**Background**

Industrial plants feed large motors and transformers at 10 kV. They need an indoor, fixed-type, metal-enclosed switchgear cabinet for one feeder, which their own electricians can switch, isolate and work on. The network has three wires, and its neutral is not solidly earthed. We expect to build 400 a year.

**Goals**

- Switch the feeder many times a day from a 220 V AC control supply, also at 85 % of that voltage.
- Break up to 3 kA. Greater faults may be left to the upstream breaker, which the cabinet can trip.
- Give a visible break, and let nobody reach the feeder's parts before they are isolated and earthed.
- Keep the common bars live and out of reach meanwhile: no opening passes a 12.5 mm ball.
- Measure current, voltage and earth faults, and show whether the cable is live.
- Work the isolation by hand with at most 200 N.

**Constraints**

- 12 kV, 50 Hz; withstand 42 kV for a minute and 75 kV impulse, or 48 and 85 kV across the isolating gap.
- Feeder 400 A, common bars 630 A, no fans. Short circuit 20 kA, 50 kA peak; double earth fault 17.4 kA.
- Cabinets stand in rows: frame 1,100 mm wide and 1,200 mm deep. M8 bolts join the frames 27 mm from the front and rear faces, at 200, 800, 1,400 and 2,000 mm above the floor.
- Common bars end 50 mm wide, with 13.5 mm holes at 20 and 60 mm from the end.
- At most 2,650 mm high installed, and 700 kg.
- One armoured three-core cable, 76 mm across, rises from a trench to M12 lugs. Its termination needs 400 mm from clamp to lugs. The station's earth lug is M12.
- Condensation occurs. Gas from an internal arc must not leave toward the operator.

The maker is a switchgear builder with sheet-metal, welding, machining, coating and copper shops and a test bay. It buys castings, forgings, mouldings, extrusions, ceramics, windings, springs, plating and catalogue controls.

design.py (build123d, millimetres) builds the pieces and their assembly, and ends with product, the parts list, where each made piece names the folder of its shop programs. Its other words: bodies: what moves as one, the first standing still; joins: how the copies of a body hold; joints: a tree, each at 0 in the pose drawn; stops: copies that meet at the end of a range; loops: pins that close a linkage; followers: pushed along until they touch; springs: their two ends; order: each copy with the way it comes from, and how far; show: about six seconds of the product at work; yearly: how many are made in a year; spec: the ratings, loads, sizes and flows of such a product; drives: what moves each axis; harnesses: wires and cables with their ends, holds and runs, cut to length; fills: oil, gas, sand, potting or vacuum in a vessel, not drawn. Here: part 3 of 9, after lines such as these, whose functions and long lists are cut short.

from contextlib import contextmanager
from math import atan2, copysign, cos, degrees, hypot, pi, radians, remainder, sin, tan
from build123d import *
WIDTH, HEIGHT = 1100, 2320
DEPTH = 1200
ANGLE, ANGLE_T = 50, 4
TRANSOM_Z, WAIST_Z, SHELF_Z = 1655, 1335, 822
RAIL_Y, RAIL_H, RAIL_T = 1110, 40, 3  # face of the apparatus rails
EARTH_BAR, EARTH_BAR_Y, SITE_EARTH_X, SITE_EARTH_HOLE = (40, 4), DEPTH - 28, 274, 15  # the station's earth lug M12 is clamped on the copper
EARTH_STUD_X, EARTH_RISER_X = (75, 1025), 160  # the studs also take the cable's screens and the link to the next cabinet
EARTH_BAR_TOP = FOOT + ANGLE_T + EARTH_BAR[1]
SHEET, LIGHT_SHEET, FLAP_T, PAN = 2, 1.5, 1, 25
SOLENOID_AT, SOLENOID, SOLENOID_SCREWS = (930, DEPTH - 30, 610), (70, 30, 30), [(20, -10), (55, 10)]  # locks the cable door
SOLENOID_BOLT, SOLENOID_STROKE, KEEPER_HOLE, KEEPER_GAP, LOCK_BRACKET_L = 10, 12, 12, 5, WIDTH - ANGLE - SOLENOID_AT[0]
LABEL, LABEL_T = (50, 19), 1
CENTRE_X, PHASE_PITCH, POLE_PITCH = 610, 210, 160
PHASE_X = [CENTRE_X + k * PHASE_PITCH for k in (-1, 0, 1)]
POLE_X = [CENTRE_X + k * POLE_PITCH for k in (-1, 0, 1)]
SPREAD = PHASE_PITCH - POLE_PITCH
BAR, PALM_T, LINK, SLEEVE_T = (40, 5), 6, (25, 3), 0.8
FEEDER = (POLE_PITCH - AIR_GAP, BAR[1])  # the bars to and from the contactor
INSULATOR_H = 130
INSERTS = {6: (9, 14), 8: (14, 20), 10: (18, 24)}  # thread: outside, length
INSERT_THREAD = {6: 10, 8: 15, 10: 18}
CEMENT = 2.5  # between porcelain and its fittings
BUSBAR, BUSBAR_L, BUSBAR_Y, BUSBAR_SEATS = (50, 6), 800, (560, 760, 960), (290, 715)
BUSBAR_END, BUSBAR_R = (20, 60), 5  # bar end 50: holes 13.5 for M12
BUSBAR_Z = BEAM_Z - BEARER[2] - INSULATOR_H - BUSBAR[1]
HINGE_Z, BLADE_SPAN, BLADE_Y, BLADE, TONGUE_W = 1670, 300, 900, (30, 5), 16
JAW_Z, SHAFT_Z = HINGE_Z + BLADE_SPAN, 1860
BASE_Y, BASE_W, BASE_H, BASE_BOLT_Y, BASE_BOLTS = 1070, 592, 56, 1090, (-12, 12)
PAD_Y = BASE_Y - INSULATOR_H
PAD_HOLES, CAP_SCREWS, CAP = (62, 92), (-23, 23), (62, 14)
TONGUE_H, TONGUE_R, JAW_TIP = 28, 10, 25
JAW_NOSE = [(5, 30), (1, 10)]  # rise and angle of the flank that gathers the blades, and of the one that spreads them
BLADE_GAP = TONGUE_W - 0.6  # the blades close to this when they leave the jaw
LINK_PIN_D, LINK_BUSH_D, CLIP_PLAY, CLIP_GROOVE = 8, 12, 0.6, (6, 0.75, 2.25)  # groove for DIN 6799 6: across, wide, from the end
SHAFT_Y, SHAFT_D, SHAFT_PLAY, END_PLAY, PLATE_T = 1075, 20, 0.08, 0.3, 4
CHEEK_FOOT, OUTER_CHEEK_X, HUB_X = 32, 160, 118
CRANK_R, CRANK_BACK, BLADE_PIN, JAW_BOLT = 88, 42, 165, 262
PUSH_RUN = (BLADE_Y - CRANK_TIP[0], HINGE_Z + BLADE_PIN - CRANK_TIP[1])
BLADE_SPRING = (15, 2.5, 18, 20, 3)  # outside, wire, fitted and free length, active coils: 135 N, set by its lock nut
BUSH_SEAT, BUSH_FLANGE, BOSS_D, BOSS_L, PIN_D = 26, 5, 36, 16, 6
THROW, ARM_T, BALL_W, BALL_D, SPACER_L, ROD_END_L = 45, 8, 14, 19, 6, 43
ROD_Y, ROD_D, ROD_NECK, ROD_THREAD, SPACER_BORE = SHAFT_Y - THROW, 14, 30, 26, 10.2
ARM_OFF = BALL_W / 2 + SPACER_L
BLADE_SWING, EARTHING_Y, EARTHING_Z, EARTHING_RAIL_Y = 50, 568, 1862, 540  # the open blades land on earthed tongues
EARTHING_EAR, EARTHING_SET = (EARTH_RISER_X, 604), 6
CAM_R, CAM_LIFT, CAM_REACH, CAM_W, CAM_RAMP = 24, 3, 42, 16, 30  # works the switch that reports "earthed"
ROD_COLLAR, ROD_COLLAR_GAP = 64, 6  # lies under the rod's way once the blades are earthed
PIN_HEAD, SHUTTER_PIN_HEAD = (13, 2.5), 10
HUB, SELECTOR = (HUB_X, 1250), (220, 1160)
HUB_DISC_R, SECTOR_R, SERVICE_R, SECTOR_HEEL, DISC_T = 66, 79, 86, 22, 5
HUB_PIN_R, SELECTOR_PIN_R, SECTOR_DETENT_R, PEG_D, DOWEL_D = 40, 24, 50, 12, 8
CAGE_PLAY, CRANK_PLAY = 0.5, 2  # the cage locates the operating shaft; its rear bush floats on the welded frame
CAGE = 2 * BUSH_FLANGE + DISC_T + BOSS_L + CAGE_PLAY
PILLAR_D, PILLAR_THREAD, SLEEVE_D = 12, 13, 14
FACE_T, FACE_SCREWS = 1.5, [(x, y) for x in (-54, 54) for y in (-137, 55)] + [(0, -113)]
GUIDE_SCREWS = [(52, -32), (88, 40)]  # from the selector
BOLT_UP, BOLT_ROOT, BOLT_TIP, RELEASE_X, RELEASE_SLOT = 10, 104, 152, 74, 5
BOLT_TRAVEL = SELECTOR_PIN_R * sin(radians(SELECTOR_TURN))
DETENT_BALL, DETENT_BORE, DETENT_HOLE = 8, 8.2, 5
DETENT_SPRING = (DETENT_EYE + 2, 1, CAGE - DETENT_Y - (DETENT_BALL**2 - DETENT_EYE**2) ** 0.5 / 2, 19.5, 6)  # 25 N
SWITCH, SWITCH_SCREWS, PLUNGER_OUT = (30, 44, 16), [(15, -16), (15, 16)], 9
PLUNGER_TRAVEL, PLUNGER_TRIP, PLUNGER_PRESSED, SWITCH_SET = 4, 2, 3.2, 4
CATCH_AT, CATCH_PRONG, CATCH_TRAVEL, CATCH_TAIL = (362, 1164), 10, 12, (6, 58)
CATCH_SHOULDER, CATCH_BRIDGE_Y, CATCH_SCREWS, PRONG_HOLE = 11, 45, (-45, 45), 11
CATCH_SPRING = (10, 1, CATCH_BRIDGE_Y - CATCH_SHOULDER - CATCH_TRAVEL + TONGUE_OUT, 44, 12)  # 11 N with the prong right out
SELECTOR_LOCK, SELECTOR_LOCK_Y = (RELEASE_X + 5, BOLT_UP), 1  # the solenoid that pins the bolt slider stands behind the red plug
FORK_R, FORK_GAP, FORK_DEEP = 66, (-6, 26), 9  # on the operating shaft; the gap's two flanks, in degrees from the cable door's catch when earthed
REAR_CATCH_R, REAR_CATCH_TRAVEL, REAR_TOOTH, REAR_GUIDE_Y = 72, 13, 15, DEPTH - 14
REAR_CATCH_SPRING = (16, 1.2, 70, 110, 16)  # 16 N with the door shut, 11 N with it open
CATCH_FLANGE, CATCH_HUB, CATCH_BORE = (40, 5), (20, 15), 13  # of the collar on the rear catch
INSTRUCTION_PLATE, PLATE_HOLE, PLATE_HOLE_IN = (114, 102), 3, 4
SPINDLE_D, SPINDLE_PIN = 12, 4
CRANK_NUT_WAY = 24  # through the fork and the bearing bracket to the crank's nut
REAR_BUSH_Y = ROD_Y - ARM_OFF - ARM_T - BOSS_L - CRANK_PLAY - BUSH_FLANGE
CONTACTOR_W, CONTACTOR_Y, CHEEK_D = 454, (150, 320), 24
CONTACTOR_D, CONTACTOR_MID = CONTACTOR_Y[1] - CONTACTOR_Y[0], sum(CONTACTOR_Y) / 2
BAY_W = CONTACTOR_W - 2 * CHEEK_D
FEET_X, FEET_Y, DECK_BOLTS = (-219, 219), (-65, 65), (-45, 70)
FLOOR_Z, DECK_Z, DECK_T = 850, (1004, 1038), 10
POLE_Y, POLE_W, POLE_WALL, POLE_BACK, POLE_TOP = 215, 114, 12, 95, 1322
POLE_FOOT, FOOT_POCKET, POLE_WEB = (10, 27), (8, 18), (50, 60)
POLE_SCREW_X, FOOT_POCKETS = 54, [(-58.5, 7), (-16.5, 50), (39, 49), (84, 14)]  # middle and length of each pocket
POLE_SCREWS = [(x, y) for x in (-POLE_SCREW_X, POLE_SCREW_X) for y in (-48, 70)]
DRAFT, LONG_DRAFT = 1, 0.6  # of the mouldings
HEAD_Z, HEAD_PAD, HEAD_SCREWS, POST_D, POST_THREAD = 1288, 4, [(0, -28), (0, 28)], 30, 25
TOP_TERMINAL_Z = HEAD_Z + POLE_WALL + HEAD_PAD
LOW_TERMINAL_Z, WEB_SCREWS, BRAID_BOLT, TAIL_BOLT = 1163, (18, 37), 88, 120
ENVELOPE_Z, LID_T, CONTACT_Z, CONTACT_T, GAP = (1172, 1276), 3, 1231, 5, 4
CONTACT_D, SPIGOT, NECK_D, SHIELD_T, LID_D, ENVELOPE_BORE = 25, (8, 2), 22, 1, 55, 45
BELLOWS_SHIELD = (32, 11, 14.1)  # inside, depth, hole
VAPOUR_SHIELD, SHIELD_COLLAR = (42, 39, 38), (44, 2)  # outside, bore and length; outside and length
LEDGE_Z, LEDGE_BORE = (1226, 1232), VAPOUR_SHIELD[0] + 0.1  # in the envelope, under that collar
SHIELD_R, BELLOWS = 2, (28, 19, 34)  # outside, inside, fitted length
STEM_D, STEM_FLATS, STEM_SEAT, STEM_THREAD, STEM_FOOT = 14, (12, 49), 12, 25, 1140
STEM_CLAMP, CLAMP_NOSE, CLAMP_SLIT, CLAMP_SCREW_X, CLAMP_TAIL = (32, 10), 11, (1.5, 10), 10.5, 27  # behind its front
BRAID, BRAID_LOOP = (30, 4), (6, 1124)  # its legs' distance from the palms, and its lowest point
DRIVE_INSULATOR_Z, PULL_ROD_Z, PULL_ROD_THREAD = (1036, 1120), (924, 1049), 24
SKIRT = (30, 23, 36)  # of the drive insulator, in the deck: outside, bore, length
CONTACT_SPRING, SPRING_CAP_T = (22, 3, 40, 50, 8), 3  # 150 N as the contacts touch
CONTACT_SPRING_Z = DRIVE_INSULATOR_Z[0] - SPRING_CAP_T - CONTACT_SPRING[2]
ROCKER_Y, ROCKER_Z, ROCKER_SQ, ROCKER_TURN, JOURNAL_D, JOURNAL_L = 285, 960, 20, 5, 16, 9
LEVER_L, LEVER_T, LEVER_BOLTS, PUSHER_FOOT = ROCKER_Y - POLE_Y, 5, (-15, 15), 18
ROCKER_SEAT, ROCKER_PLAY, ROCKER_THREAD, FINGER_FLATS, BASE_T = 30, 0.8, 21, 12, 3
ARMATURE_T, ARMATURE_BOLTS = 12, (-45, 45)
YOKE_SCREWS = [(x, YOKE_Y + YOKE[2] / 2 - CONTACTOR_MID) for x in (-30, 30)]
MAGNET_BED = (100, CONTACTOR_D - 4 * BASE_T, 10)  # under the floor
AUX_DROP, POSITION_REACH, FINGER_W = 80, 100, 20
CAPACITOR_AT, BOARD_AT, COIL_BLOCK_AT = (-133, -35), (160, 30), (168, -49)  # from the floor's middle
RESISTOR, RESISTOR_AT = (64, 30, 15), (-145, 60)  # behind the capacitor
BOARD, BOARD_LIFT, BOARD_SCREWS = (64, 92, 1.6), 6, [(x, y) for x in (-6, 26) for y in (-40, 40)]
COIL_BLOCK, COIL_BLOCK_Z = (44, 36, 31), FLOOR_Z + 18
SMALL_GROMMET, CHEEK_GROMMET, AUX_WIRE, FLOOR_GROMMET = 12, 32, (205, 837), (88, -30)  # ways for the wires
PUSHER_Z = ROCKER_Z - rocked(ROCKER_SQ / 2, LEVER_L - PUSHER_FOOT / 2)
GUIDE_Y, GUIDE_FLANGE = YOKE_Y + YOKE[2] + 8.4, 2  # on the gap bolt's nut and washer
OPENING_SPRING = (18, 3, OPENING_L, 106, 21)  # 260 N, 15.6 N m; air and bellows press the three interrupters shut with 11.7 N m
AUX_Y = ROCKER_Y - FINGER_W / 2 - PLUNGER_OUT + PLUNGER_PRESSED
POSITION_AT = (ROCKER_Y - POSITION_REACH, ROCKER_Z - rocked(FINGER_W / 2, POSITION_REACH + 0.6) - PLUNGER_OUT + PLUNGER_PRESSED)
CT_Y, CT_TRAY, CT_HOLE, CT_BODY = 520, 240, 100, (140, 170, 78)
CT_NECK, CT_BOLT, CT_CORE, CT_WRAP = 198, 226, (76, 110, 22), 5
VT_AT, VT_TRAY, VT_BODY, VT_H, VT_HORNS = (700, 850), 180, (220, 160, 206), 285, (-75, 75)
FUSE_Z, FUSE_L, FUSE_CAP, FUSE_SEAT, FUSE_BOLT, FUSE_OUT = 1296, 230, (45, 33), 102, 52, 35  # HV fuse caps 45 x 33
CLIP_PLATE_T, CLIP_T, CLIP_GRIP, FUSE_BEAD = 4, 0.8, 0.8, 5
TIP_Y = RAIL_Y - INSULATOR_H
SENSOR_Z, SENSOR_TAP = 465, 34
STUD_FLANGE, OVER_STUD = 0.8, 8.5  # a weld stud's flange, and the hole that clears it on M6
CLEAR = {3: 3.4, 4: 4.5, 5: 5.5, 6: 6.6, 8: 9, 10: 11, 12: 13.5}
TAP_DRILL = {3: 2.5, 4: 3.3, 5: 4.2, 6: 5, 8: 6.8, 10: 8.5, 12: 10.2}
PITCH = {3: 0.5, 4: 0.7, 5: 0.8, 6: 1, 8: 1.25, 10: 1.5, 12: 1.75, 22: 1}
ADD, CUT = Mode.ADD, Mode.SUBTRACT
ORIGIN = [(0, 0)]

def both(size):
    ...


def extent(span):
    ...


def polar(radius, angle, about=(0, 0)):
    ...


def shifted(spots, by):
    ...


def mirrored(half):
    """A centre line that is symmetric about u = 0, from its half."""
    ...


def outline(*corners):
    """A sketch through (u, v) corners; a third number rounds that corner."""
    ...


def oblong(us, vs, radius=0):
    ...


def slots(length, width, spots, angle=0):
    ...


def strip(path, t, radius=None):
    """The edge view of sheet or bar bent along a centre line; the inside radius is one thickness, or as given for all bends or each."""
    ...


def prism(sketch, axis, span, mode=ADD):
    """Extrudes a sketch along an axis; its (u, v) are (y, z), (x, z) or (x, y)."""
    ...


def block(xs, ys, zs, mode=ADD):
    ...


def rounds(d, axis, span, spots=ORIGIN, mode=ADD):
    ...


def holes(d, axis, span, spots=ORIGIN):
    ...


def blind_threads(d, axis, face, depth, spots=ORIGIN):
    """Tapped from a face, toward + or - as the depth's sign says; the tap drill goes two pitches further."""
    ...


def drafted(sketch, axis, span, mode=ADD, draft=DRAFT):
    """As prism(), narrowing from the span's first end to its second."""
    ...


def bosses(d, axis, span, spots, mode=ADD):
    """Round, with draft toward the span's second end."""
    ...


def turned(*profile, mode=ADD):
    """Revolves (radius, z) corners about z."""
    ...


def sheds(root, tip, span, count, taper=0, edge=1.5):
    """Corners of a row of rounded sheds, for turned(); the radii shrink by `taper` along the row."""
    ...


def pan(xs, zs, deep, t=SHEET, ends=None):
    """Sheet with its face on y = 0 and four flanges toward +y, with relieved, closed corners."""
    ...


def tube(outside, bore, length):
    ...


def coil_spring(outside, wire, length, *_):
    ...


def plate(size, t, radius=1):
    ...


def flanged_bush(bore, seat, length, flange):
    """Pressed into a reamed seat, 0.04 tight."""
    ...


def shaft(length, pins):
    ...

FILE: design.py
def make_instruction_plate():
    xs, ys = (both(size - 2 * PLATE_HOLE_IN) for size in INSTRUCTION_PLATE)
    with BuildPart() as part:
        add(plate(INSTRUCTION_PLATE, LABEL_T))
        holes(PLATE_HOLE, "z", (0, LABEL_T), [(x, y) for x in xs for y in ys])
    return part.part


def make_title_plate():
    return plate((100, 18), LABEL_T)


def make_release_plug():
    with BuildPart() as part:
        turned((0, 0), (9.8, 0), (9.8, -5), (10.6, -5), (11.5, -FACE_T), (10.9, -FACE_T), (10.9, 0), (15, 0), (14, 3, 2), (0, 3))
    return part.part


def make_bolt_slider():
    """The selector lock's bolt drops into it in work, isolate and service. Without control power a 4 mm pin, put through the red plug's hole,
    presses that bolt back; the slot between the three holes passes the pin, and not the bolt."""
    with BuildPart() as part:
        prism(outline((-15, 8, 3), (25, 8, 2), (25, -42, 3), (116, -42, 3), (116, 52, 3), (25, 52, 3), (25, 36, 2), (-15, 36, 3)), "z", (0, PLATE_T))
        prism(slots(17, DOWEL_D + 0.2, [(0, SELECTOR_PIN_R - 3.5)], 90), "z", (0, PLATE_T), CUT)
        prism(slots(2 * BOLT_TRAVEL + 8, 8.2, GUIDE_SCREWS), "z", (0, PLATE_T), CUT)
        holes(KEEPER_HOLE, "z", (0, PLATE_T), shifted([(k * BOLT_TRAVEL, 0) for k in (-1, 0, 1)], SELECTOR_LOCK))
        prism(slots(2 * BOLT_TRAVEL, RELEASE_SLOT, [SELECTOR_LOCK]), "z", (0, PLATE_T), CUT)
    return part.part


def make_solenoid_shelf():
    """Stands on the carrier's back, under the selector lock."""
    length, wide, _ = SOLENOID
    with BuildPart() as part:
        block((-SELECTOR_LOCK_Y, length - 5), both(wide + 4), (0, PLATE_T))
        holes(CLEAR[4], "z", (0, PLATE_T), SOLENOID_SCREWS)
    return part.part


def make_bolt_tongue():
    with BuildPart() as part:
        prism(oblong((BOLT_ROOT, BOLT_TIP), both(24), 3), "z", (0, PLATE_T))
    return part.part


def make_door_catch():
    """The shut main door presses its prong in; when the door opens, the prong springs out before the bolt's tongue and holds the selector in service."""
    wide, long = CATCH_TAIL
    with BuildPart() as part:
        block(both(2 * CATCH_PRONG), (RAIL_T, CATCH_SHOULDER), both(PLATE_T))
        prism(oblong(both(CATCH_PRONG), (-CATCH_TRAVEL, 5), 0.5), "z", both(PLATE_T))
        prism(oblong(both(wide), (5, long), 1), "z", both(PLATE_T))
    return part.part


def make_catch_bridge():
    """Stands inside the mullion, guides the catch's tail and seats its spring."""
    h, foot = SHEET / 2, 3 + SHEET / 2
    half = [(CATCH_BRIDGE_Y + h, 30), (foot, 30), (foot, CATCH_SCREWS[1] + 10)]
    with BuildPart() as part:
        prism(strip([(y, -z) for y, z in reversed(half)] + half, SHEET), "x", both(24))
        block(both(CATCH_TAIL[0] + 0.4), (CATCH_BRIDGE_Y, CATCH_BRIDGE_Y + SHEET), both(PLATE_T + 0.4), CUT)
        holes(OVER_STUD, "y", (3, 3 + SHEET), [(0, z) for z in CATCH_SCREWS])
    return part.part


def make_catch_spring():
    return coil_spring(*CATCH_SPRING)


def make_locking_fork():
    """A full disc, so that the rear catch's tooth finds no way past it but the gap, which takes it only while the blades lie on the earthing tongues."""
    with BuildPart() as part:
        with BuildSketch():
            Circle(FORK_R)
            Polygon((0, 0), *[polar(2 * FORK_R, flank) for flank in FORK_GAP], align=None, mode=CUT)
            Circle(FORK_R - FORK_DEEP)
        extrude(amount=ARM_T)
        holes(SHAFT_D, "z", (0, ARM_T))
        holes(CRANK_NUT_WAY, "z", (0, ARM_T), [(0, THROW)])
    return part.part


COLLAR_PIN = (CATCH_FLANGE[1] + CATCH_HUB[1]) / 2
REAR_CATCH_PIN, REAR_CATCH_TIP = REAR_CATCH_SPRING[2] + COLLAR_PIN, DEPTH + PAN - SHEET - REAR_BUSH_Y


def make_catch_collar():
    """Seats the rear catch's spring, and takes the door's hook."""
    (flange, t), (hub, length), r = CATCH_FLANGE, CATCH_HUB, CATCH_BORE / 2
    with BuildPart() as part:
        turned((r, 0), (flange / 2, 0), (flange / 2, t), (hub / 2, t), (hub / 2, length), (r, length))
        holes(SPINDLE_PIN, "y", both(hub), [(0, COLLAR_PIN)])
    return part.part


def make_rear_catch():
    """From the bearing bracket's back. The shut cable door holds its tooth clear of the fork; when the door opens, the tooth springs into the fork and holds the blades earthed."""
    w, seat, tip = CATCH_PRONG / 2, -PLATE_T - REAR_CATCH_TRAVEL, REAR_CATCH_TIP
    tooth = FORK_R - FORK_DEEP + 1 - REAR_CATCH_R
    with BuildPart() as part:
        prism(outline((tooth, seat - REAR_TOOTH, 1), (w, seat - REAR_TOOTH, 1), (w, tip, 4), (-w, tip, 4), (-w, seat), (tooth, seat, 1)), "z", both(ARM_T))
        holes(SPINDLE_PIN, "z", both(ARM_T), [(0, REAR_CATCH_PIN)])
    return part.part


def make_rear_catch_spring():
    return coil_spring(*REAR_CATCH_SPRING)


def make_detent_sleeve():
    return tube(SLEEVE_D, DETENT_BORE, CAGE - BUSH_FLANGE - DISC_T - 2 * CAGE_PLAY)


def make_detent_spring():
    return coil_spring(*DETENT_SPRING)


def make_detent_ball():
    with BuildPart() as part:
        Sphere(DETENT_BALL / 2)
    return part.part


def make_limit_switch():
    """Sits on z = 0; the plunger stands out toward -x."""
    with BuildPart() as part:
        prism(oblong((0, SWITCH[0]), both(SWITCH[1]), 2), "z", (0, SWITCH[2]))
        holes(CLEAR[4], "z", (0, SWITCH[2]), SWITCH_SCREWS)
        holes(6.1, "x", (0, 16), [(0, SWITCH[2] / 2)])
    return part.part


def make_switch_plunger():
    with BuildPart() as part:
        rounds(6, "x", (-PLUNGER_OUT, 12), [(0, SWITCH[2] / 2)])
        fillet(part.faces().sort_by(Axis.X)[0].edges(), 2.5)
    return part.part


def crank_arm(reach, t, hole):
    """From the shaft's axis along +x."""
    with BuildPart() as part:
        prism(outline((-23, -26, 20), (reach + 12, -12, 10), (reach + 12, 12, 10), (-23, 26, 20)), "z", (0, t))
        holes(SHAFT_D, "z", (0, t))
        holes(hole, "z", (0, t), [(reach, 0)])
    return part.part


def make_operating_crank():
    return crank_arm(THROW, ARM_T, 10)


def make_drive_crank():
    return crank_arm(hypot(THROW, THROW), ARM_T, 10)


def make_ball_spacer():
    return tube(SLEEVE_D, SPACER_BORE, SPACER_L)


ROD_L = SHAFT_Z - HUB[1] - 2 * ROD_END_L + 30


def make_drive_rod():
    end = [(0, 0), (4, 0), (5, 1), (5, ROD_NECK - 2), (ROD_D / 2, ROD_NECK)]
    with BuildPart() as part:
        turned(*end, *[(r, ROD_L - z) for r, z in reversed(end)])
    return part.part


def make_rod_collar():
    return tube(ROD_COLLAR, ROD_D + 0.1, SHEET)


def make_rod_end():
    """The eye lies about y, the shank points to +z."""
    with BuildPart() as part:
        rounds(28, "y", both(10.5))
        block(both(13), both(10.5), (0, 18))
        rounds(15, "z", (17, ROD_END_L))
        Sphere(BALL_D / 2 + 0.05, rotation=(90, 0, 0), mode=CUT)
        holes(10, "z", (ROD_END_L - 20, ROD_END_L))
    return part.part


def make_rod_end_ball():
    with BuildPart() as part:
        Sphere(BALL_D / 2, rotation=(90, 0, 0))
        block(both(30), both(BALL_W), both(30), Mode.INTERSECT)
        holes(10.05, "y", both(BALL_W))
    return part.part


# ---------------------------------------------------------------- insulators and disconnector
def insert(d):
    """Knurled brass insert with a blind thread; its mouth is on z = 0."""
    outside, length = INSERTS[d]
    with BuildPart() as part:
        rounds(outside, "z", (-length, 0))
        holes(d, "z", (-INSERT_THREAD[d], 0))
        holes(TAP_DRILL[d], "z", (-INSERT_THREAD[d] - 1.6 * PITCH[d], 0))
    return part.part


def make_insert_m6():
    return insert(6)


def make_insert_m8():
    return insert(8)


def make_insert_m10():
    return insert(10)


def insert_seats(d, axis, face, inward, spots=ORIGIN, cement=0):
    outside, length = INSERTS[d]
    holes(outside + 2 * cement, axis, (face, face + inward * (length + cement)), spots)


def cement_bed(d, deep):
    """The cement round a fitting that is let into porcelain; its level top is on z = 0."""
    with BuildPart() as part:
        rounds(d + 2 * CEMENT, "z", (-deep - CEMENT, 0))
        holes(d, "z", (-deep, 0))
    return part.part


def make_insert_cement():
    return cement_bed(*INSERTS[10])


def make_cap_cement():
    return cement_bed(*CAP)


def make_post_insulator():
    high = INSULATOR_H
    with BuildPart() as part:
        turned((0, 0), (38, 0, 2), (38, 10, 2), (27, 12, 1), *sheds(27, 42, (13, high - 9), 5), (27, high, 2), (0, high))
        insert_seats(10, "z", 0, 1, cement=CEMENT)
        insert_seats(10, "z", high, -1, cement=CEMENT)
    return part.part


def make_switch_insulator():
    with BuildPart() as part:
        turned((0, 0), (50, 0, 2), (50, 10, 2), (34, 12, 1), *sheds(34, 49, (13, 103), 4, taper=6), (28, 106, 1), (40, 109, 2), (40, INSULATOR_H, 2), (0, INSULATOR_H))
        insert_seats(10, "z", 0, 1, cement=CEMENT)
        holes(CAP[0] + 2 * CEMENT, "z", (INSULATOR_H - CAP[1] - CEMENT, INSULATOR_H))
    return part.part


def make_insulator_cap():
    with BuildPart() as part:
        rounds(CAP[0], "z", (-CAP[1], 0))
        holes(8, "z", (-CAP[1], 0), [(0, y) for y in CAP_SCREWS])
    return part.part


def make_terminal_pad():
    with BuildPart() as part:
        prism(oblong(both(BAR[0]), (-PAD_HOLES[1] - 17, 34), 3), "z", (0, PALM_T))
        holes(CLEAR[8], "z", (0, PALM_T), [(0, y) for y in CAP_SCREWS])
        holes(CLEAR[10], "z", (0, PALM_T), [(0, -y) for y in PAD_HOLES])
    return part.part


TONGUE_REACH = PAD_Y - PALM_T - BLADE_Y


def make_hinge_tongue():
    h = TONGUE_H / 2
    with BuildPart() as part:
        prism(outline((-h, 0), (h, 0), (h, TONGUE_REACH + h, TONGUE_R), (-h, TONGUE_REACH + h, TONGUE_R)), "x", both(TONGUE_W))
        holes(8.1, "x", both(TONGUE_W), [(0, TONGUE_REACH)])
    return part.part


def jaw_flank():
    """The corners of a jaw tongue's nose, from its tip, as (x, z)."""
    corners = [(TONGUE_W / 2 - sum(rise for rise, _ in JAW_NOSE), TONGUE_REACH + JAW_TIP)]
    for rise, angle in JAW_NOSE:
        corners += shifted(corners[-1:], (rise, -rise / tan(radians(angle))))
    return corners


def make_jaw_tongue():
    """Its nose gathers blades that stand up to 5.7 aside, and spreads them with 135 N on the handle."""
    with BuildPart() as part:
        prism(outline(*mirrored([(TONGUE_W / 2, 0), *reversed(jaw_flank())])), "y", both(TONGUE_H))
    return part.part


def make_blade():
    with BuildPart() as part:
        prism(slots(BLADE_SPAN + BLADE[0] + 4, BLADE[0], [(BLADE_SPAN / 2 + 2, 0)]), "z", both(BLADE[1]))
        holes(8.1, "z", both(BLADE[1]), [(0, 0), (JAW_BOLT, 0)])
        holes(LINK_PIN_D, "z", both(BLADE[1]), [(BLADE_PIN, 0)])
    return part.part


def make_blade_spacer():
    return tube(14, 8.2, BLADE_GAP)


def make_link_bush():
    return tube(LINK_BUSH_D, LINK_PIN_D, BLADE_GAP)


def make_blade_bolt():
    return bolt(8, 60)


def make_blade_spring():
    return coil_spring(*BLADE_SPRING)


def make_push_link():
    """Insulating link from crank to blade, along z."""
    length = hypot(*PUSH_RUN)
    with BuildPart() as part:
        prism(slots(length + 22, 22, [(0, length / 2)], 90), "x", both(BLADE_GAP))
        turned((0, 54), (14, 54), *sheds(14, 24, (57, length - 53), 7), (14, length - 50), (0, length - 50))
        holes(LINK_BUSH_D, "x", both(BLADE_GAP), [(0, 0), (0, length)])
    return part.part


BLADE_PACK = TONGUE_W + 2 * BLADE[1]


def clevis_pin(head):
    r, (root, wide, land), groove = LINK_PIN_D / 2 - 0.03, CLIP_GROOVE, -BLADE_PACK - CLIP_PLAY
    tip = groove - wide - land
    with BuildPart() as part:
        turned((0, tip), (r - 0.5, tip), (r, tip + 0.5), (r, groove - wide), (root / 2, groove - wide), (root / 2, groove), (r, groove),
               (r, 0), (PIN_HEAD[0] / 2, 0), (PIN_HEAD[0] / 2, head, 1), (0, head))
    return part.part


def make_link_pin():
    return clevis_pin(PIN_HEAD[1])


def make_shutter_pin():
    return clevis_pin(SHUTTER_PIN_HEAD)


def make_blade_crank():
    return crank_arm(CRANK_R, BLADE[1], LINK_PIN_D)


SWITCH_SHAFT_X = (HUB[0] + ARM_OFF, CENTRE_X + BASE_W / 2 + PLATE_T + BUSH_FLANGE + END_PLAY + ARM_T + BOSS_L)


def make_switch_shaft():
    length = extent(SWITCH_SHAFT_X)
    return shaft(length, [ARM_T + BOSS_L / 2, length - BOSS_L / 2])


def make_switch_cam():
    """The ramp on its finger trips the switch in the shaft's last 1.5 degrees, with the blades well on the earthing tongues."""
    w, top, slope = CAM_W / 2, CAM_REACH + CAM_LIFT, tan(radians(CAM_RAMP))
    with BuildPart() as part:
        rounds(2 * CAM_R, "z", (0, ARM_T))
        prism(outline((0, -w), (CAM_REACH + PLUNGER_TRIP - w * slope, -w, 2), (top, (CAM_LIFT - PLUNGER_TRIP) / slope, 1), (top, w, 2), (0, w)), "z", (0, ARM_T))
        holes(SHAFT_D, "z", (0, ARM_T))
    return part.part


def make_switch_beam():
    with BuildPart() as part:
        pan(both(BASE_W), both(BASE_H), 34, 3)
        holes(CLEAR[10], "y", (0, 3), [(x - CENTRE_X, 0) for x in PHASE_X])
        holes(CLEAR[8], "x", both(BASE_W), [(BASE_BOLT_Y - BASE_Y, z) for z in BASE_BOLTS])
    return part.part


def switch_cheek(hand):
    """About the shaft's axis; its foot turns toward +x. The left one (hand -1) is fitted upside down."""
    foot, h = RAIL_Y - SHAFT_Y, PLATE_T / 2
    low, high = beams = sorted(hand * (z - SHAFT_Z) for z in (HINGE_Z, JAW_Z))
    with BuildPart() as part:
        prism(strip([(h, -26), (h, foot - h), (CHEEK_FOOT + 17, foot - h)], PLATE_T), "z", (low - BASE_H / 2, high + BASE_H / 2))
        holes(BUSH_SEAT, "x", (0, PLATE_T))
        if hand > 0:
            holes(4, "x", (0, PLATE_T), [(y, CAM_REACH + PLUNGER_OUT + x) for x, y in SWITCH_SCREWS])
        holes(CLEAR[8], "x", (0, PLATE_T), [(BASE_BOLT_Y - SHAFT_Y, z + dz) for z in beams for dz in BASE_BOLTS])
        holes(CLEAR[10], "y", (foot - PLATE_T, foot), [(CHEEK_FOOT, z) for z in beams])
    return part.part


def make_switch_cheek():
    return switch_cheek(1)


def make_left_switch_cheek():
    return switch_cheek(-1)

def make_earthing_plate():
    """Joins the three earthing tongues, which stand on its slanted flange; its arm reaches the earth riser. About its middle bolt."""
    (wide, t), left, ear = BAR, EARTHING_EAR[0] - CENTRE_X, EARTHING_EAR[1] - EARTHING_Y
    root = polar(-TONGUE_REACH - t / 2, BLADE_SWING, polar(BLADE_SPAN, 90 + BLADE_SWING, (BLADE_Y - EARTHING_Y, HINGE_Z - EARTHING_Z)))
    knee = polar((t / 2 - root[1]) / cos(radians(BLADE_SWING)), 90 + BLADE_SWING, root)
    with BuildPart() as part:
        prism(strip([(-wide / 2, t / 2), knee, polar(-wide / 2, 90 + BLADE_SWING, root)], t), "x", both(2 * PHASE_PITCH + wide))
        prism(oblong((left - wide / 2, 0), both(wide), 5), "z", (0, t))
        prism(Pos(left, 0) * oblong(both(wide), (0, ear + wide / 2), 5), "z", (0, t))
        prism(slots(CLEAR[10] + EARTHING_SET, CLEAR[10], [(left, ear), *[(x - CENTRE_X, 0) for x in PHASE_X]]), "z", (0, t), CUT)  # it is set to the blades
    return part.part


# ---------------------------------------------------------------- bars
def bent_bar(path, section, offset=0, run=0, grown=0):
    """A flat bar along a (y, z) centre line, from its first point; it steps sideways by `offset` on the leg `run`."""
    points = [Vector(p) - Vector(path[0]) for p in path]
    w = section[0] / 2 + grown
    with BuildPart() as part:
        prism(strip([(p.X, p.Y) for p in points], section[1] + 2 * grown, section[1] - grown), "x", (min(offset, 0) - w, max(offset, 0) + w))
        if offset:
            leg = points[run + 1] - points[run]
            start, end, far = 34 if run == 0 else 12, leg.length - (30 if run == len(path) - 2 else 12), 200
            plan = outline((w, -far), (w, start), (offset + w, end), (offset + w, end + far), (offset - w, end + far), (offset - w, end), (-w, start), (-w, -far))
            plane = Plane((0, points[run].X, points[run].Y), x_dir=(1, 0, 0), z_dir=(0, -leg.Y, leg.X))
            extrude((plane.location * plan).faces(), far, both=True, mode=Mode.INTERSECT)
    return part.part


def conductor(path, section, first, last, offset=0, run=0):
    """A bent bar; first and last list (thread, distance from that end) for its bolt holes."""
    with BuildPart() as part:
        add(bent_bar(path, section, offset, run))
        for (end, inner), x, bolts in ((path[:2], 0, first), (path[:-3:-1], offset, last)):
            way = (Vector(inner) - Vector(end)).normalized()
            for thread, distance in bolts:
                y, z, _ = Vector(end) - Vector(path[0]) + way * distance
                if abs(way.X) > 0.5:
                    holes(CLEAR[thread], "z", (z - section[1], z + section[1]), [(x, y)])
                else:
                    holes(CLEAR[thread], "y", (y - section[1], y + section[1]), [(x, z)])
    return part.part


def sleeve(path, section, bare, offset=0, run=0):
    """Heat-shrink tube on a bent bar; it leaves the lengths `bare` free at the two ends."""
    with BuildPart() as part:
        add(bent_bar(path, section, offset, run, SLEEVE_T))
        add(bent_bar(path, section, offset, run), mode=CUT)
        for ends, left in ((path, bare[0]), (path[::-1], bare[1])):
            for a, b in zip(ends, ends[1:]):
                start, leg = Vector(a) - Vector(path[0]), Vector(b) - Vector(a)
                if left > 0:
                    prism(Pos(start) * Rot(0, 0, degrees(atan2(leg.Y, leg.X))) * oblong((-8, min(left, leg.length)), both(16)), "x", both(300), CUT)
                left -= leg.length
    return part.part


PAD_BAR_Y, TOP_BAR_Y, CT_BAR_Y = PAD_Y - PALM_T - BAR[1] / 2, POLE_Y + POLE_BACK + BAR[1] / 2, CT_Y + (PALM_T + BAR[1]) / 2
TOP_BOLT_Z, CLIP_LINK_Y = HEAD_Z + POLE_WALL + 26, TIP_Y - CLIP_PLATE_T - LINK[1] / 2
DROPPER = [(TOP_BAR_Y, TOP_BOLT_Z - 20), (TOP_BAR_Y, TOP_BOLT_Z + 32), (PAD_BAR_Y, HINGE_Z - 115), (PAD_BAR_Y, HINGE_Z - PAD_HOLES[0] + 15)]
TAIL = [(POLE_Y + TAIL_BOLT - 15, LOW_TERMINAL_Z - BAR[1] / 2), (CT_BAR_Y, LOW_TERMINAL_Z - BAR[1] / 2), (CT_BAR_Y, SHELF_Z + CT_BOLT - 20)]
FUSE_FEED = [(PAD_Y + LINK[1] / 2, HINGE_Z - PAD_HOLES[1] + 14), (PAD_Y + LINK[1] / 2, HINGE_Z - 118), (CLIP_LINK_Y, FUSE_Z + 182), (CLIP_LINK_Y, FUSE_Z + FUSE_SEAT + FUSE_BOLT - 14)]
VT_LINK = [(CLIP_LINK_Y, FUSE_Z - FUSE_SEAT - FUSE_BOLT + 14), (CLIP_LINK_Y, SHELF_Z + VT_H + LINK[1] / 2), (VT_AT[1] - 14, SHELF_Z + VT_H + LINK[1] / 2)]
SENSOR_LINK = [(CT_Y + (PALM_T + LINK[1]) / 2, SHELF_Z - CT_BOLT + 16), (CT_Y + (PALM_T + LINK[1]) / 2, SHELF_Z - CT_BOLT - 28),
               (TIP_Y - LINK[1] / 2, SHELF_Z - CT_BOLT - 28), (TIP_Y - LINK[1] / 2, SENSOR_Z - 14)]
RISER_FOOT = (PAD_BAR_Y, JAW_Z + PAD_HOLES[0] - 15)
EARTH_LAP_Y, EARTH_LAP_Z = CT_Y + CT_TRAY / 2, (195, 225)  # the earth riser, of the earth bar's section, comes down behind the transformers' tray
EARTH_RISER = [(EARTHING_EAR[1] - 14, EARTHING_Z + BAR[1] + EARTH_BAR[1] / 2), (EARTH_LAP_Y + EARTH_BAR[1] / 2, EARTHING_Z + BAR[1] + EARTH_BAR[1] / 2), (EARTH_LAP_Y + EARTH_BAR[1] / 2, EARTH_LAP_Z[0] - 14)]
EARTH_LINK = [(EARTH_BAR_Y + 14, EARTH_BAR_TOP + EARTH_BAR[1] / 2), (EARTH_LAP_Y + 1.5 * EARTH_BAR[1], EARTH_BAR_TOP + EARTH_BAR[1] / 2), (EARTH_LAP_Y + 1.5 * EARTH_BAR[1], EARTH_LAP_Z[1] + 14)]
PAD_BOLTS = [(10, 15), (10, 15 + extent(PAD_HOLES))]


def dropper(side):
    return conductor(DROPPER, FEEDER, [(10, 20)], PAD_BOLTS, side * SPREAD, 1)


def make_dropper_a():
    return dropper(-1)


def make_dropper_b():
    return dropper(0)


def make_dropper_c():
    return dropper(1)


def dropper_sleeve(side):
    return sleeve(DROPPER, FEEDER, (60, 79), side * SPREAD, 1)


def tail(side):
    return conductor(TAIL, FEEDER, [(10, 15)], [(12, 20)], side * SPREAD)


def make_tail_a():
    return tail(-1)


def make_tail_b():
    return tail(0)


def make_tail_c():
    return tail(1)


def tail_sleeve(side):
    return sleeve(TAIL, FEEDER, (42, 48), side * SPREAD)


def riser_line(phase):
    """From the disconnector's jaw to its busbar; the first two pass 130 under the other phases."""
    y, top, level = BUSBAR_Y[phase], BUSBAR_Z - BAR[1] / 2, BUSBAR_Z - 135
    way = [(PAD_BAR_Y, top), (y + 22, top)] if y > PAD_BAR_Y else [(PAD_BAR_Y, level), (y + 32, level), (y + 32, top), (y - 22, top)]
    return [RISER_FOOT, *way]


def riser(phase):
    return conductor(riser_line(phase), BAR, PAD_BOLTS, [(12, 22)])


def make_riser_a():
    return riser(0)


def make_riser_b():
    return riser(1)


def make_riser_c():
    return riser(2)


def busbar(phase):
    with BuildPart() as part:
        prism(oblong(both(BUSBAR_L), both(BUSBAR[0]), BUSBAR_R), "z", (0, BUSBAR[1]))
        ends = [(side * (BUSBAR_L / 2 - x), 0) for side in (-1, 1) for x in BUSBAR_END]
        holes(CLEAR[12], "z", (0, BUSBAR[1]), ends + [(PHASE_X[phase] - WIDTH / 2, 0)])
        holes(CLEAR[10], "z", (0, BUSBAR[1]), [(x - WIDTH / 2, 0) for x in BUSBAR_SEATS])
    return part.part


def make_busbar_a():
    return busbar(0)


def make_busbar_b():
    return busbar(1)


def make_busbar_c():
    return busbar(2)


def make_fuse_feed():
    return conductor(FUSE_FEED, LINK, [(10, 14)], [(8, 14)])


def make_feed_sleeve():
    return sleeve(FUSE_FEED, LINK, (46, 52))


def vt_link(k):
    return conductor(VT_LINK, LINK, [(8, 14)], [(10, 14)], VT_AT[0] + VT_HORNS[k] - PHASE_X[k + 1], 1)


def make_vt_link_b():
    return vt_link(0)


def make_vt_link_c():
    return vt_link(1)


def make_sensor_link():
    return conductor(SENSOR_LINK, LINK, [(12, 16)], [(10, 14)])


def make_earth_riser():
    return conductor(EARTH_RISER, EARTH_BAR, [(10, 14)], [(8, z - EARTH_RISER[-1][1]) for z in (*EARTH_LAP_Z, SHELF_Z - ANGLE / 2)])


def make_earth_link():
    return conductor(EARTH_LINK, EARTH_BAR, [(8, 14)], [(8, EARTH_LINK[-1][1] - z) for z in EARTH_LAP_Z], EARTH_RISER_X - EARTH_STUD_X[0])


# ---------------------------------------------------------------- contactor
def contactor_cheek(hand):
    """A pan with its flanges outward; x runs rearward on the left cheek (hand 1) and forward on the right one."""
    high, web = DECK_Z[0] - SHELF_Z, (0, BASE_T)
    with BuildPart() as part:
        pan(both(CONTACTOR_D), (0, high), CHEEK_D, BASE_T)
        holes(ROCKER_SEAT, "y", web, [(hand * (ROCKER_Y - CONTACTOR_MID), ROCKER_Z - SHELF_Z)])
        holes(CLEAR[8], "z", web, [(x, FEET_X[1] - BAY_W / 2) for x in FEET_Y])
        holes(CLEAR[6], "z", (high - BASE_T, high), [(hand * x, FEET_X[1] - BAY_W / 2) for x in DECK_BOLTS])
        if hand > 0:
            for turn, spots in ((0, [(AUX_Y - x, ROCKER_Z - AUX_DROP + y) for x, y in SWITCH_SCREWS]), (90, shifted([(y, -x) for x, y in SWITCH_SCREWS], POSITION_AT))):
                prism(slots(CLEAR[4] + SWITCH_SET, CLEAR[4], shifted(spots, (-CONTACTOR_MID, -SHELF_Z)), turn), "y", web, CUT)
            holes(SMALL_GROMMET, "y", web, shifted([AUX_WIRE], (-CONTACTOR_MID, -SHELF_Z)))
        else:
            holes(6, "x", (CONTACTOR_D / 2 - BASE_T, CONTACTOR_D / 2), [(15, 50)])  # earthing point
            holes(CHEEK_GROMMET, "y", web, [(-COIL_BLOCK_AT[1], COIL_BLOCK_Z - SHELF_Z)])
    return part.part


def make_left_contactor_cheek():
    return contactor_cheek(1)


def make_right_contactor_cheek():
    return contactor_cheek(-1)


CAPACITOR_SCREWS, RESISTOR_SCREWS, COIL_BLOCK_SCREWS = [(-24, 0), (24, 0)], [(-39, 0), (39, 0)], [(0, -24), (0, 24)]
FLOOR_UNITS = {"Holding capacitor": (CAPACITOR_AT, CAPACITOR_SCREWS), "Damping resistor": (RESISTOR_AT, RESISTOR_SCREWS), "Coil terminal block": (COIL_BLOCK_AT, COIL_BLOCK_SCREWS)}


def make_contactor_floor():
    """A channel between the cheeks, its top on z = 0."""
    y, h, web = (CONTACTOR_D - BASE_T) / 2, BASE_T / 2, (-BASE_T, 0)
    with BuildPart() as part:
        prism(strip([(-y, -CHEEK_D), (-y, -h), (y, -h), (y, -CHEEK_D)], BASE_T), "x", both(BAY_W))
        holes(CLEAR[8], "z", web, YOKE_SCREWS)
        for spot, screws in (*FLOOR_UNITS.values(), (BOARD_AT, BOARD_SCREWS)):
            holes(4, "z", web, shifted(screws, spot))
        holes(SMALL_GROMMET, "z", web, [FLOOR_GROMMET])
    return part.part


def make_magnet_bed():
    """Takes the magnet's pull to both flanges of the floor, so that the yoke doesn't lean toward the armature."""
    wide, long, t = MAGNET_BED
    with BuildPart() as part:
        block(both(wide), both(long), (-t, 0))
        holes(CLEAR[8], "z", (-t, 0), YOKE_SCREWS)
    return part.part


DECK_FEET = [(x, y + CONTACTOR_MID - POLE_Y) for x in FEET_X for y in DECK_BOLTS]


def foot_pockets(play=0):
    """The pockets that core out a pole frame's feet, or with play the deck's keys that enter them."""
    return Sketch([Pos(x, y) * oblong(both(FOOT_POCKET[0] - play), both(length - play), 2).face() for x in both(2 * POLE_SCREW_X) for y, length in FOOT_POCKETS])


def make_contactor_deck():
    """About the middle pole's axis, top on z = 0: a ribbed tray, open below, with keys that locate the pole frames."""
    (front, rear), high, poles = [y - POLE_Y for y in CONTACTOR_Y], extent(DECK_Z), [(x - CENTRE_X, 0) for x in POLE_X]
    with BuildPart() as part:
        drafted(oblong(both(CONTACTOR_W), (front, rear), 3), "z", (-high, 0))
        drafted(oblong(both(CONTACTOR_W - 12), (front + 6, rear - 6), 3), "z", (-high, -DECK_T), CUT)
        for x in both(POLE_PITCH):
            drafted(oblong((x - 3, x + 3), (front + 3, rear - 3)), "z", (-DECK_T, 4 - high))
        bosses(15, "z", (-DECK_T, -high), DECK_FEET)
        for pole in poles:
            drafted(Pos(pole) * foot_pockets(0.4), "z", (0, 3))
        bosses(SKIRT[0] + 3, "z", (0, -DECK_T), poles, CUT)
        holes(CLEAR[6], "z", (-DECK_T, 0), [spot for pole in poles for spot in shifted(POLE_SCREWS, pole)])
        insert_seats(6, "z", -high, 1, DECK_FEET)
    return part.part


def post_hole():
    """The drafted way for the fixed stem's post through a pole frame's head."""
    low, high = HEAD_Z - 2 - DECK_Z[1], TOP_TERMINAL_Z - DECK_Z[1]
    with BuildPart() as part:
        turned((0, low), (POST_D / 2 + 0.3, low), (POST_D / 2 + 0.6, high), (0, high))
    return part.part


def make_pole_frame():
    """About the pole's axis, soles on z = 0: two ribbed barrier walls on cored feet, the head that the interrupter hangs from, and the web behind it."""
    front, w = CONTACTOR_Y[0] - POLE_Y, POLE_W / 2
    top, head, web, seat = (z - DECK_Z[1] for z in (POLE_TOP, HEAD_Z, LOW_TERMINAL_Z, TOP_TERMINAL_Z))
    closer = (2 * POLE_WEB[1] - front - POLE_BACK) * tan(radians(LONG_DRAFT))  # both rooms meet flush at the parting
    with BuildPart() as part:
        prism(outline((front, 0), (POLE_BACK, 0), (POLE_BACK, top, 8), (front, top, 8)), "x", both(POLE_W))
        for mouth, less in ((front, 0), (POLE_BACK, closer)):
            drafted(oblong(both(POLE_W - 2 * POLE_WALL - 2 * less), (-10, head - less), 4 - less), "y", (mouth, POLE_WEB[1]), CUT, LONG_DRAFT)
        drafted(oblong(both(POLE_W - 2 * POLE_WALL), (front - 10, POLE_BACK + 10)), "z", (top, head + POLE_WALL), CUT)
        drafted(oblong(both(POLE_W - POLE_WALL), (web, head + 2)), "y", POLE_WEB[::-1])
        for side in (-1, 1):
            prism(outline((side * w, 0), (side * (w + POLE_FOOT[0]), 0), (side * (w + POLE_FOOT[0]), POLE_FOOT[1] - 0.5), (side * w, POLE_FOOT[1])), "y", (front, POLE_BACK))
            for y in (-5, 48):
                drafted(oblong((y, y + 6), (62, head)), "x", (side * w, side * (w + 5)), draft=3)
        for _, y in HEAD_SCREWS:
            drafted(oblong(both(FEEDER[0]), (y - 8, y + 8), 6), "z", (head + POLE_WALL, seat), draft=3)
        bosses(16, "y", (POLE_WEB[0], POLE_WEB[1] - 18), [(0, web + z) for z in WEB_SCREWS])
        drafted(foot_pockets(), "z", (0, FOOT_POCKET[1]), CUT)
        add(post_hole(), mode=CUT)
        insert_seats(6, "z", 0, 1, POLE_SCREWS)
        insert_seats(6, "z", seat, -1, HEAD_SCREWS)
        insert_seats(6, "y", POLE_WEB[1], -1, [(0, web + z) for z in WEB_SCREWS])
    return part.part


def make_top_terminal():
    """About the pole's axis: an angle that carries the interrupter, with the palm for the dropper."""
    (wide, t), bolt_z = FEEDER, TOP_BOLT_Z - TOP_TERMINAL_Z
    nose, top = HEAD_SCREWS[0][1] - 12, bolt_z + 16
    with BuildPart() as part:
        prism(strip([(nose, t / 2), (POLE_BACK - t / 2, t / 2), (POLE_BACK - t / 2, top)], t), "x", both(wide))
        fillet(part.edges().filter_by(Axis.Z).group_by(Axis.Y)[0] + part.edges().filter_by(Axis.Y).group_by(Axis.Z)[-1], BUSBAR_R)
        holes(CLEAR[10], "z", (0, t))
        holes(CLEAR[6], "z", (0, t), HEAD_SCREWS)
        holes(CLEAR[10], "y", (POLE_BACK - t, POLE_BACK), [(0, bolt_z)])
    return part.part


def make_lower_terminal():
    """An angle on the pole frame's web; the braid and the tail are bolted under it."""
    (wide, t), y = FEEDER, POLE_WEB[1]
    with BuildPart() as part:
        prism(strip([(y + t / 2, WEB_SCREWS[1] + 10), (y + t / 2, t / 2), (TAIL_BOLT + 16, t / 2)], t), "x", both(wide))
        fillet(part.edges().filter_by(Axis.Z).group_by(Axis.Y)[-1] + part.edges().filter_by(Axis.Y).group_by(Axis.Z)[-1], BUSBAR_R)
        holes(CLEAR[6], "y", (y, y + t), [(0, z) for z in WEB_SCREWS])
        holes(CLEAR[10], "z", (0, t), [(0, BRAID_BOLT), (0, TAIL_BOLT)])
    return part.part


def make_envelope():
    length, r, land = extent(ENVELOPE_Z), ENVELOPE_BORE / 2, LEDGE_BORE / 2
    low, high = (z - ENVELOPE_Z[0] for z in LEDGE_Z)
    with BuildPart() as part:
        turned((r, 0), (27.5, 0), *sheds(27.5, 30.5, (2, length - 2), 10, edge=1.2), (27.5, length), (r, length), (r, high), (land, high), (land, low), (r, low - 3))
    return part.part


def make_top_lid():
    return tube(LID_D, NECK_D + 0.1, LID_T)


def make_bottom_lid():
    return tube(LID_D, STEM_D + 3, LID_T)


def make_fixed_stem():
    """Its post passes through the pole frame's head, and bears on the top terminal."""
    length, neck = TOP_TERMINAL_Z - CONTACT_Z - CONTACT_T, ENVELOPE_Z[1] + LID_T - CONTACT_Z - CONTACT_T
    with BuildPart() as part:
        turned((0, 0), (NECK_D / 2, 0), (NECK_D / 2, neck), (POST_D / 2, neck), (POST_D / 2, length - 1), (POST_D / 2 - 1, length), (0, length))
        holes(SPIGOT[0], "z", (0, SPIGOT[1]))
        blind_threads(10, "z", length, -POST_THREAD)
    return part.part


def make_moving_stem():
    """The seat for the braid's clamp begins on z = 0, and the thread under it only takes the drive; two flats run in the guide, so that no twist reaches the bellows."""
    shoulder, length = ENVELOPE_Z[0] + BELLOWS[2] + SHIELD_T - STEM_FOOT, CONTACT_Z - GAP - CONTACT_T - STEM_FOOT
    r, seat, end = STEM_D / 2, STEM_SEAT / 2 - 0.01, -STEM_CLAMP[1] - STEM_THREAD
    with BuildPart() as part:
        turned((0, end + 1.5), (1.5, end), (4, end), (5, end + 1), (5, -STEM_CLAMP[1]), (seat, -STEM_CLAMP[1]), (seat, 0), (r, 0), (r, shoulder),
               (NECK_D / 2, shoulder), (NECK_D / 2, length), (0, length))
        for side in (-1, 1):
            block((side * STEM_FLATS[0] / 2, side * r), both(STEM_D), (0, STEM_FLATS[1]), CUT)
        holes(SPIGOT[0], "z", (length - SPIGOT[1], length))
    return part.part


def make_stem_clamp():
    """Top on z = 0. A screw draws its slit eye onto the stem's seat, 1.1 A/mm2 at 400 A; the braid is bolted on its tail."""
    (wide, t), (slit, past) = STEM_CLAMP, CLAMP_SLIT
    with BuildPart() as part:
        block(both(wide), (-CLAMP_NOSE, CLAMP_TAIL + BRAID[0] / 2), (-t, 0))
        holes(STEM_SEAT, "z", (-t, 0))
        holes(CLEAR[10], "z", (-t, 0), [(0, CLAMP_TAIL)])
        blind_threads(5, "y", 0, 12, [(CLAMP_SCREW_X, -t / 2)])
        holes(CLEAR[5], "y", (-CLAMP_NOSE, 0), [(CLAMP_SCREW_X, -t / 2)])
        block((-past, wide / 2), both(slit), (-t, 0), CUT)
    return part.part


def make_contact():
    """A butt contact; the spigot centres it on its stem in the furnace."""
    r, deep = SPIGOT[0] / 2 - 0.05, SPIGOT[1] - 0.1
    with BuildPart() as part:
        turned((0, -deep), (r, -deep), (r, 0), (CONTACT_D / 2, 0), (CONTACT_D / 2, CONTACT_T, 2), (0, CONTACT_T))
    return part.part


def make_vapour_shield():
    """Its collar rests on the envelope's ledge, z = 0, so that it floats: 7 from each contact, and its round rims 9 from the bellows shield."""
    (outside, bore, length), (collar, t) = VAPOUR_SHIELD, SHIELD_COLLAR
    low, high, rim = (t - length) / 2, (t + length) / 2, 0.7
    with BuildPart() as part:
        turned((bore / 2, low, rim), (outside / 2, low, rim), (outside / 2, 0), (collar / 2, 0), (collar / 2, t), (outside / 2, t), (outside / 2, high, rim), (bore / 2, high, rim))
    return part.part


def make_bellows_shield():
    """A spun cup, open toward +z, with the inside of its floor on z = 0."""
    (inside, deep, hole), t = BELLOWS_SHIELD, SHIELD_T
    r = inside / 2
    with BuildPart() as part:
        turned((hole / 2, 0), (r, 0, SHIELD_R), (r, deep), (r + t, deep), (r + t, -t, SHIELD_R + t), (hole / 2, -t))
    return part.part


def make_bellows():
    return tube(*BELLOWS)


def make_stem_guide():
    """The spigot's fillet lies in a relief, so that the flange seats on the lid."""
    r = STEM_D / 2
    with BuildPart() as part:
        turned((0, -8), (r + 2.8, -8), (r + 3, -3, 1), (15.95, -3), (16, 0), (r + 4.5, 0), (r + 1.45, -1, 0.6), (r + 1.25, 18), (0, 18))
        with BuildSketch(Plane.XY.offset(-8)) as bore:
            Circle(r + 0.35)
            Rectangle(STEM_FLATS[0] + 0.7, 2 * STEM_D, mode=Mode.INTERSECT)
            fillet(bore.vertices(), 1.5)
        extrude(amount=26, taper=LONG_DRAFT, mode=CUT)
    return part.part


def make_braid():
    """Hangs in a loop between the stem's clamp and the lower terminal."""
    (wide, t), (off, low) = BRAID, BRAID_LOOP
    start, end, top, sag = CLAMP_TAIL + wide / 2, BRAID_BOLT - wide / 2, LOW_TERMINAL_Z - STEM_FOOT - t / 2, low - STEM_FOOT + t / 2
    with BuildPart() as part:
        prism(strip([(start, t / 2), (start + off, t / 2), (start + off, sag), (end - off, sag), (end - off, top), (end, top)], t, 3), "x", both(wide))
    return part.part


def make_braid_palm():
    """An end of the braid, pressed solid."""
    wide, t = BRAID
    with BuildPart() as part:
        block(both(wide), both(wide), (0, t))
        holes(10.5, "z", (0, t))
    return part.part


def make_drive_insulator():
    """Three sheds, and a skirt that hoods the earthed contact spring."""
    length, (outside, bore, deep) = extent(DRIVE_INSULATOR_Z), SKIRT
    skirt = [(bore / 2, 0), (bore / 2 + deep * tan(radians(LONG_DRAFT)), -deep), (outside / 2, -deep, 1), (outside / 2, 1), (14, 2)]
    discs = [corner for z in (34, 53, 72) for corner in ((14, z - 4, 2), (37, z - 2.5, 2), (37, z + 2.5, 2), (14, z + 5, 2))]
    with BuildPart() as part:
        turned((0, 0), *skirt, *discs, (14, length), (0, length))
        insert_seats(8, "z", 0, 1)
        insert_seats(10, "z", length, -1)
    return part.part


def make_pull_rod():
    length = extent(PULL_ROD_Z)
    with BuildPart() as part:
        turned((0, 0), (3.2, 0), (4, 0.8), (4, length - 0.8), (3.2, length), (0, length))
    return part.part


def make_spring_cap():
    """Screws onto the pull rod, locks it in the drive insulator, and centres the contact spring."""
    r = CONTACT_SPRING[0] / 2
    with BuildPart() as part:
        turned((4, -8), (7, -8), (7.5, -7.5), (7.5, -SPRING_CAP_T), (r, -SPRING_CAP_T), (r, 0), (4, 0))
    return part.part


def make_spring_guide():
    """Seats the opening spring, and keeps it straight on the gap bolt."""
    with BuildPart() as part:
        turned((4.1, 0), (9.5, 0), (9.5, GUIDE_FLANGE), (5.5, GUIDE_FLANGE), (5.5, 49), (5, 50), (4.1, 50))
    return part.part


def make_spring_pusher():
    """Slides on the pull rod between the lever and the contact spring."""
    seat, r = CONTACT_SPRING_Z - PUSHER_Z, PUSHER_FOOT / 2
    with BuildPart() as part:
        turned((4.1, 0), (r, 0), (r, 8), (6, 8), (6, seat - 3), (11.5, seat - 3), (11.5, seat), (7.5, seat), (7.5, seat + 8), (4.1, seat + 8))
    return part.part


def make_contact_spring():
    return coil_spring(*CONTACT_SPRING)


def make_opening_spring():
    return coil_spring(*OPENING_SPRING)


def make_rocker_shaft():
    end = BAY_W / 2 + JOURNAL_L
    with BuildPart() as part:
        block(both(BAY_W - ROCKER_PLAY), both(ROCKER_SQ), both(ROCKER_SQ))
        rounds(JOURNAL_D - 0.06, "x", (-end - PLATE_T + 0.2, end))
        for side in (-1, 1):
            block((-end - PLATE_T, -end), (side * FINGER_FLATS / 2, side * JOURNAL_D), both(ROCKER_SQ), CUT)  # flats for the auxiliary finger
        blind_threads(8, "x", -end - PLATE_T + 0.2, ROCKER_THREAD)
        blind_threads(8, "x", end, -ROCKER_THREAD)
        holes(6, "z", both(ROCKER_SQ), [(x - CENTRE_X + dx, 0) for x in POLE_X for dx in LEVER_BOLTS])
        holes(8, "y", both(ROCKER_SQ), [(x, 0) for x in ARMATURE_BOLTS])
    return part.part


def make_rocker_bush():
    return flanged_bush(JOURNAL_D, ROCKER_SEAT, BASE_T, BUSH_FLANGE)
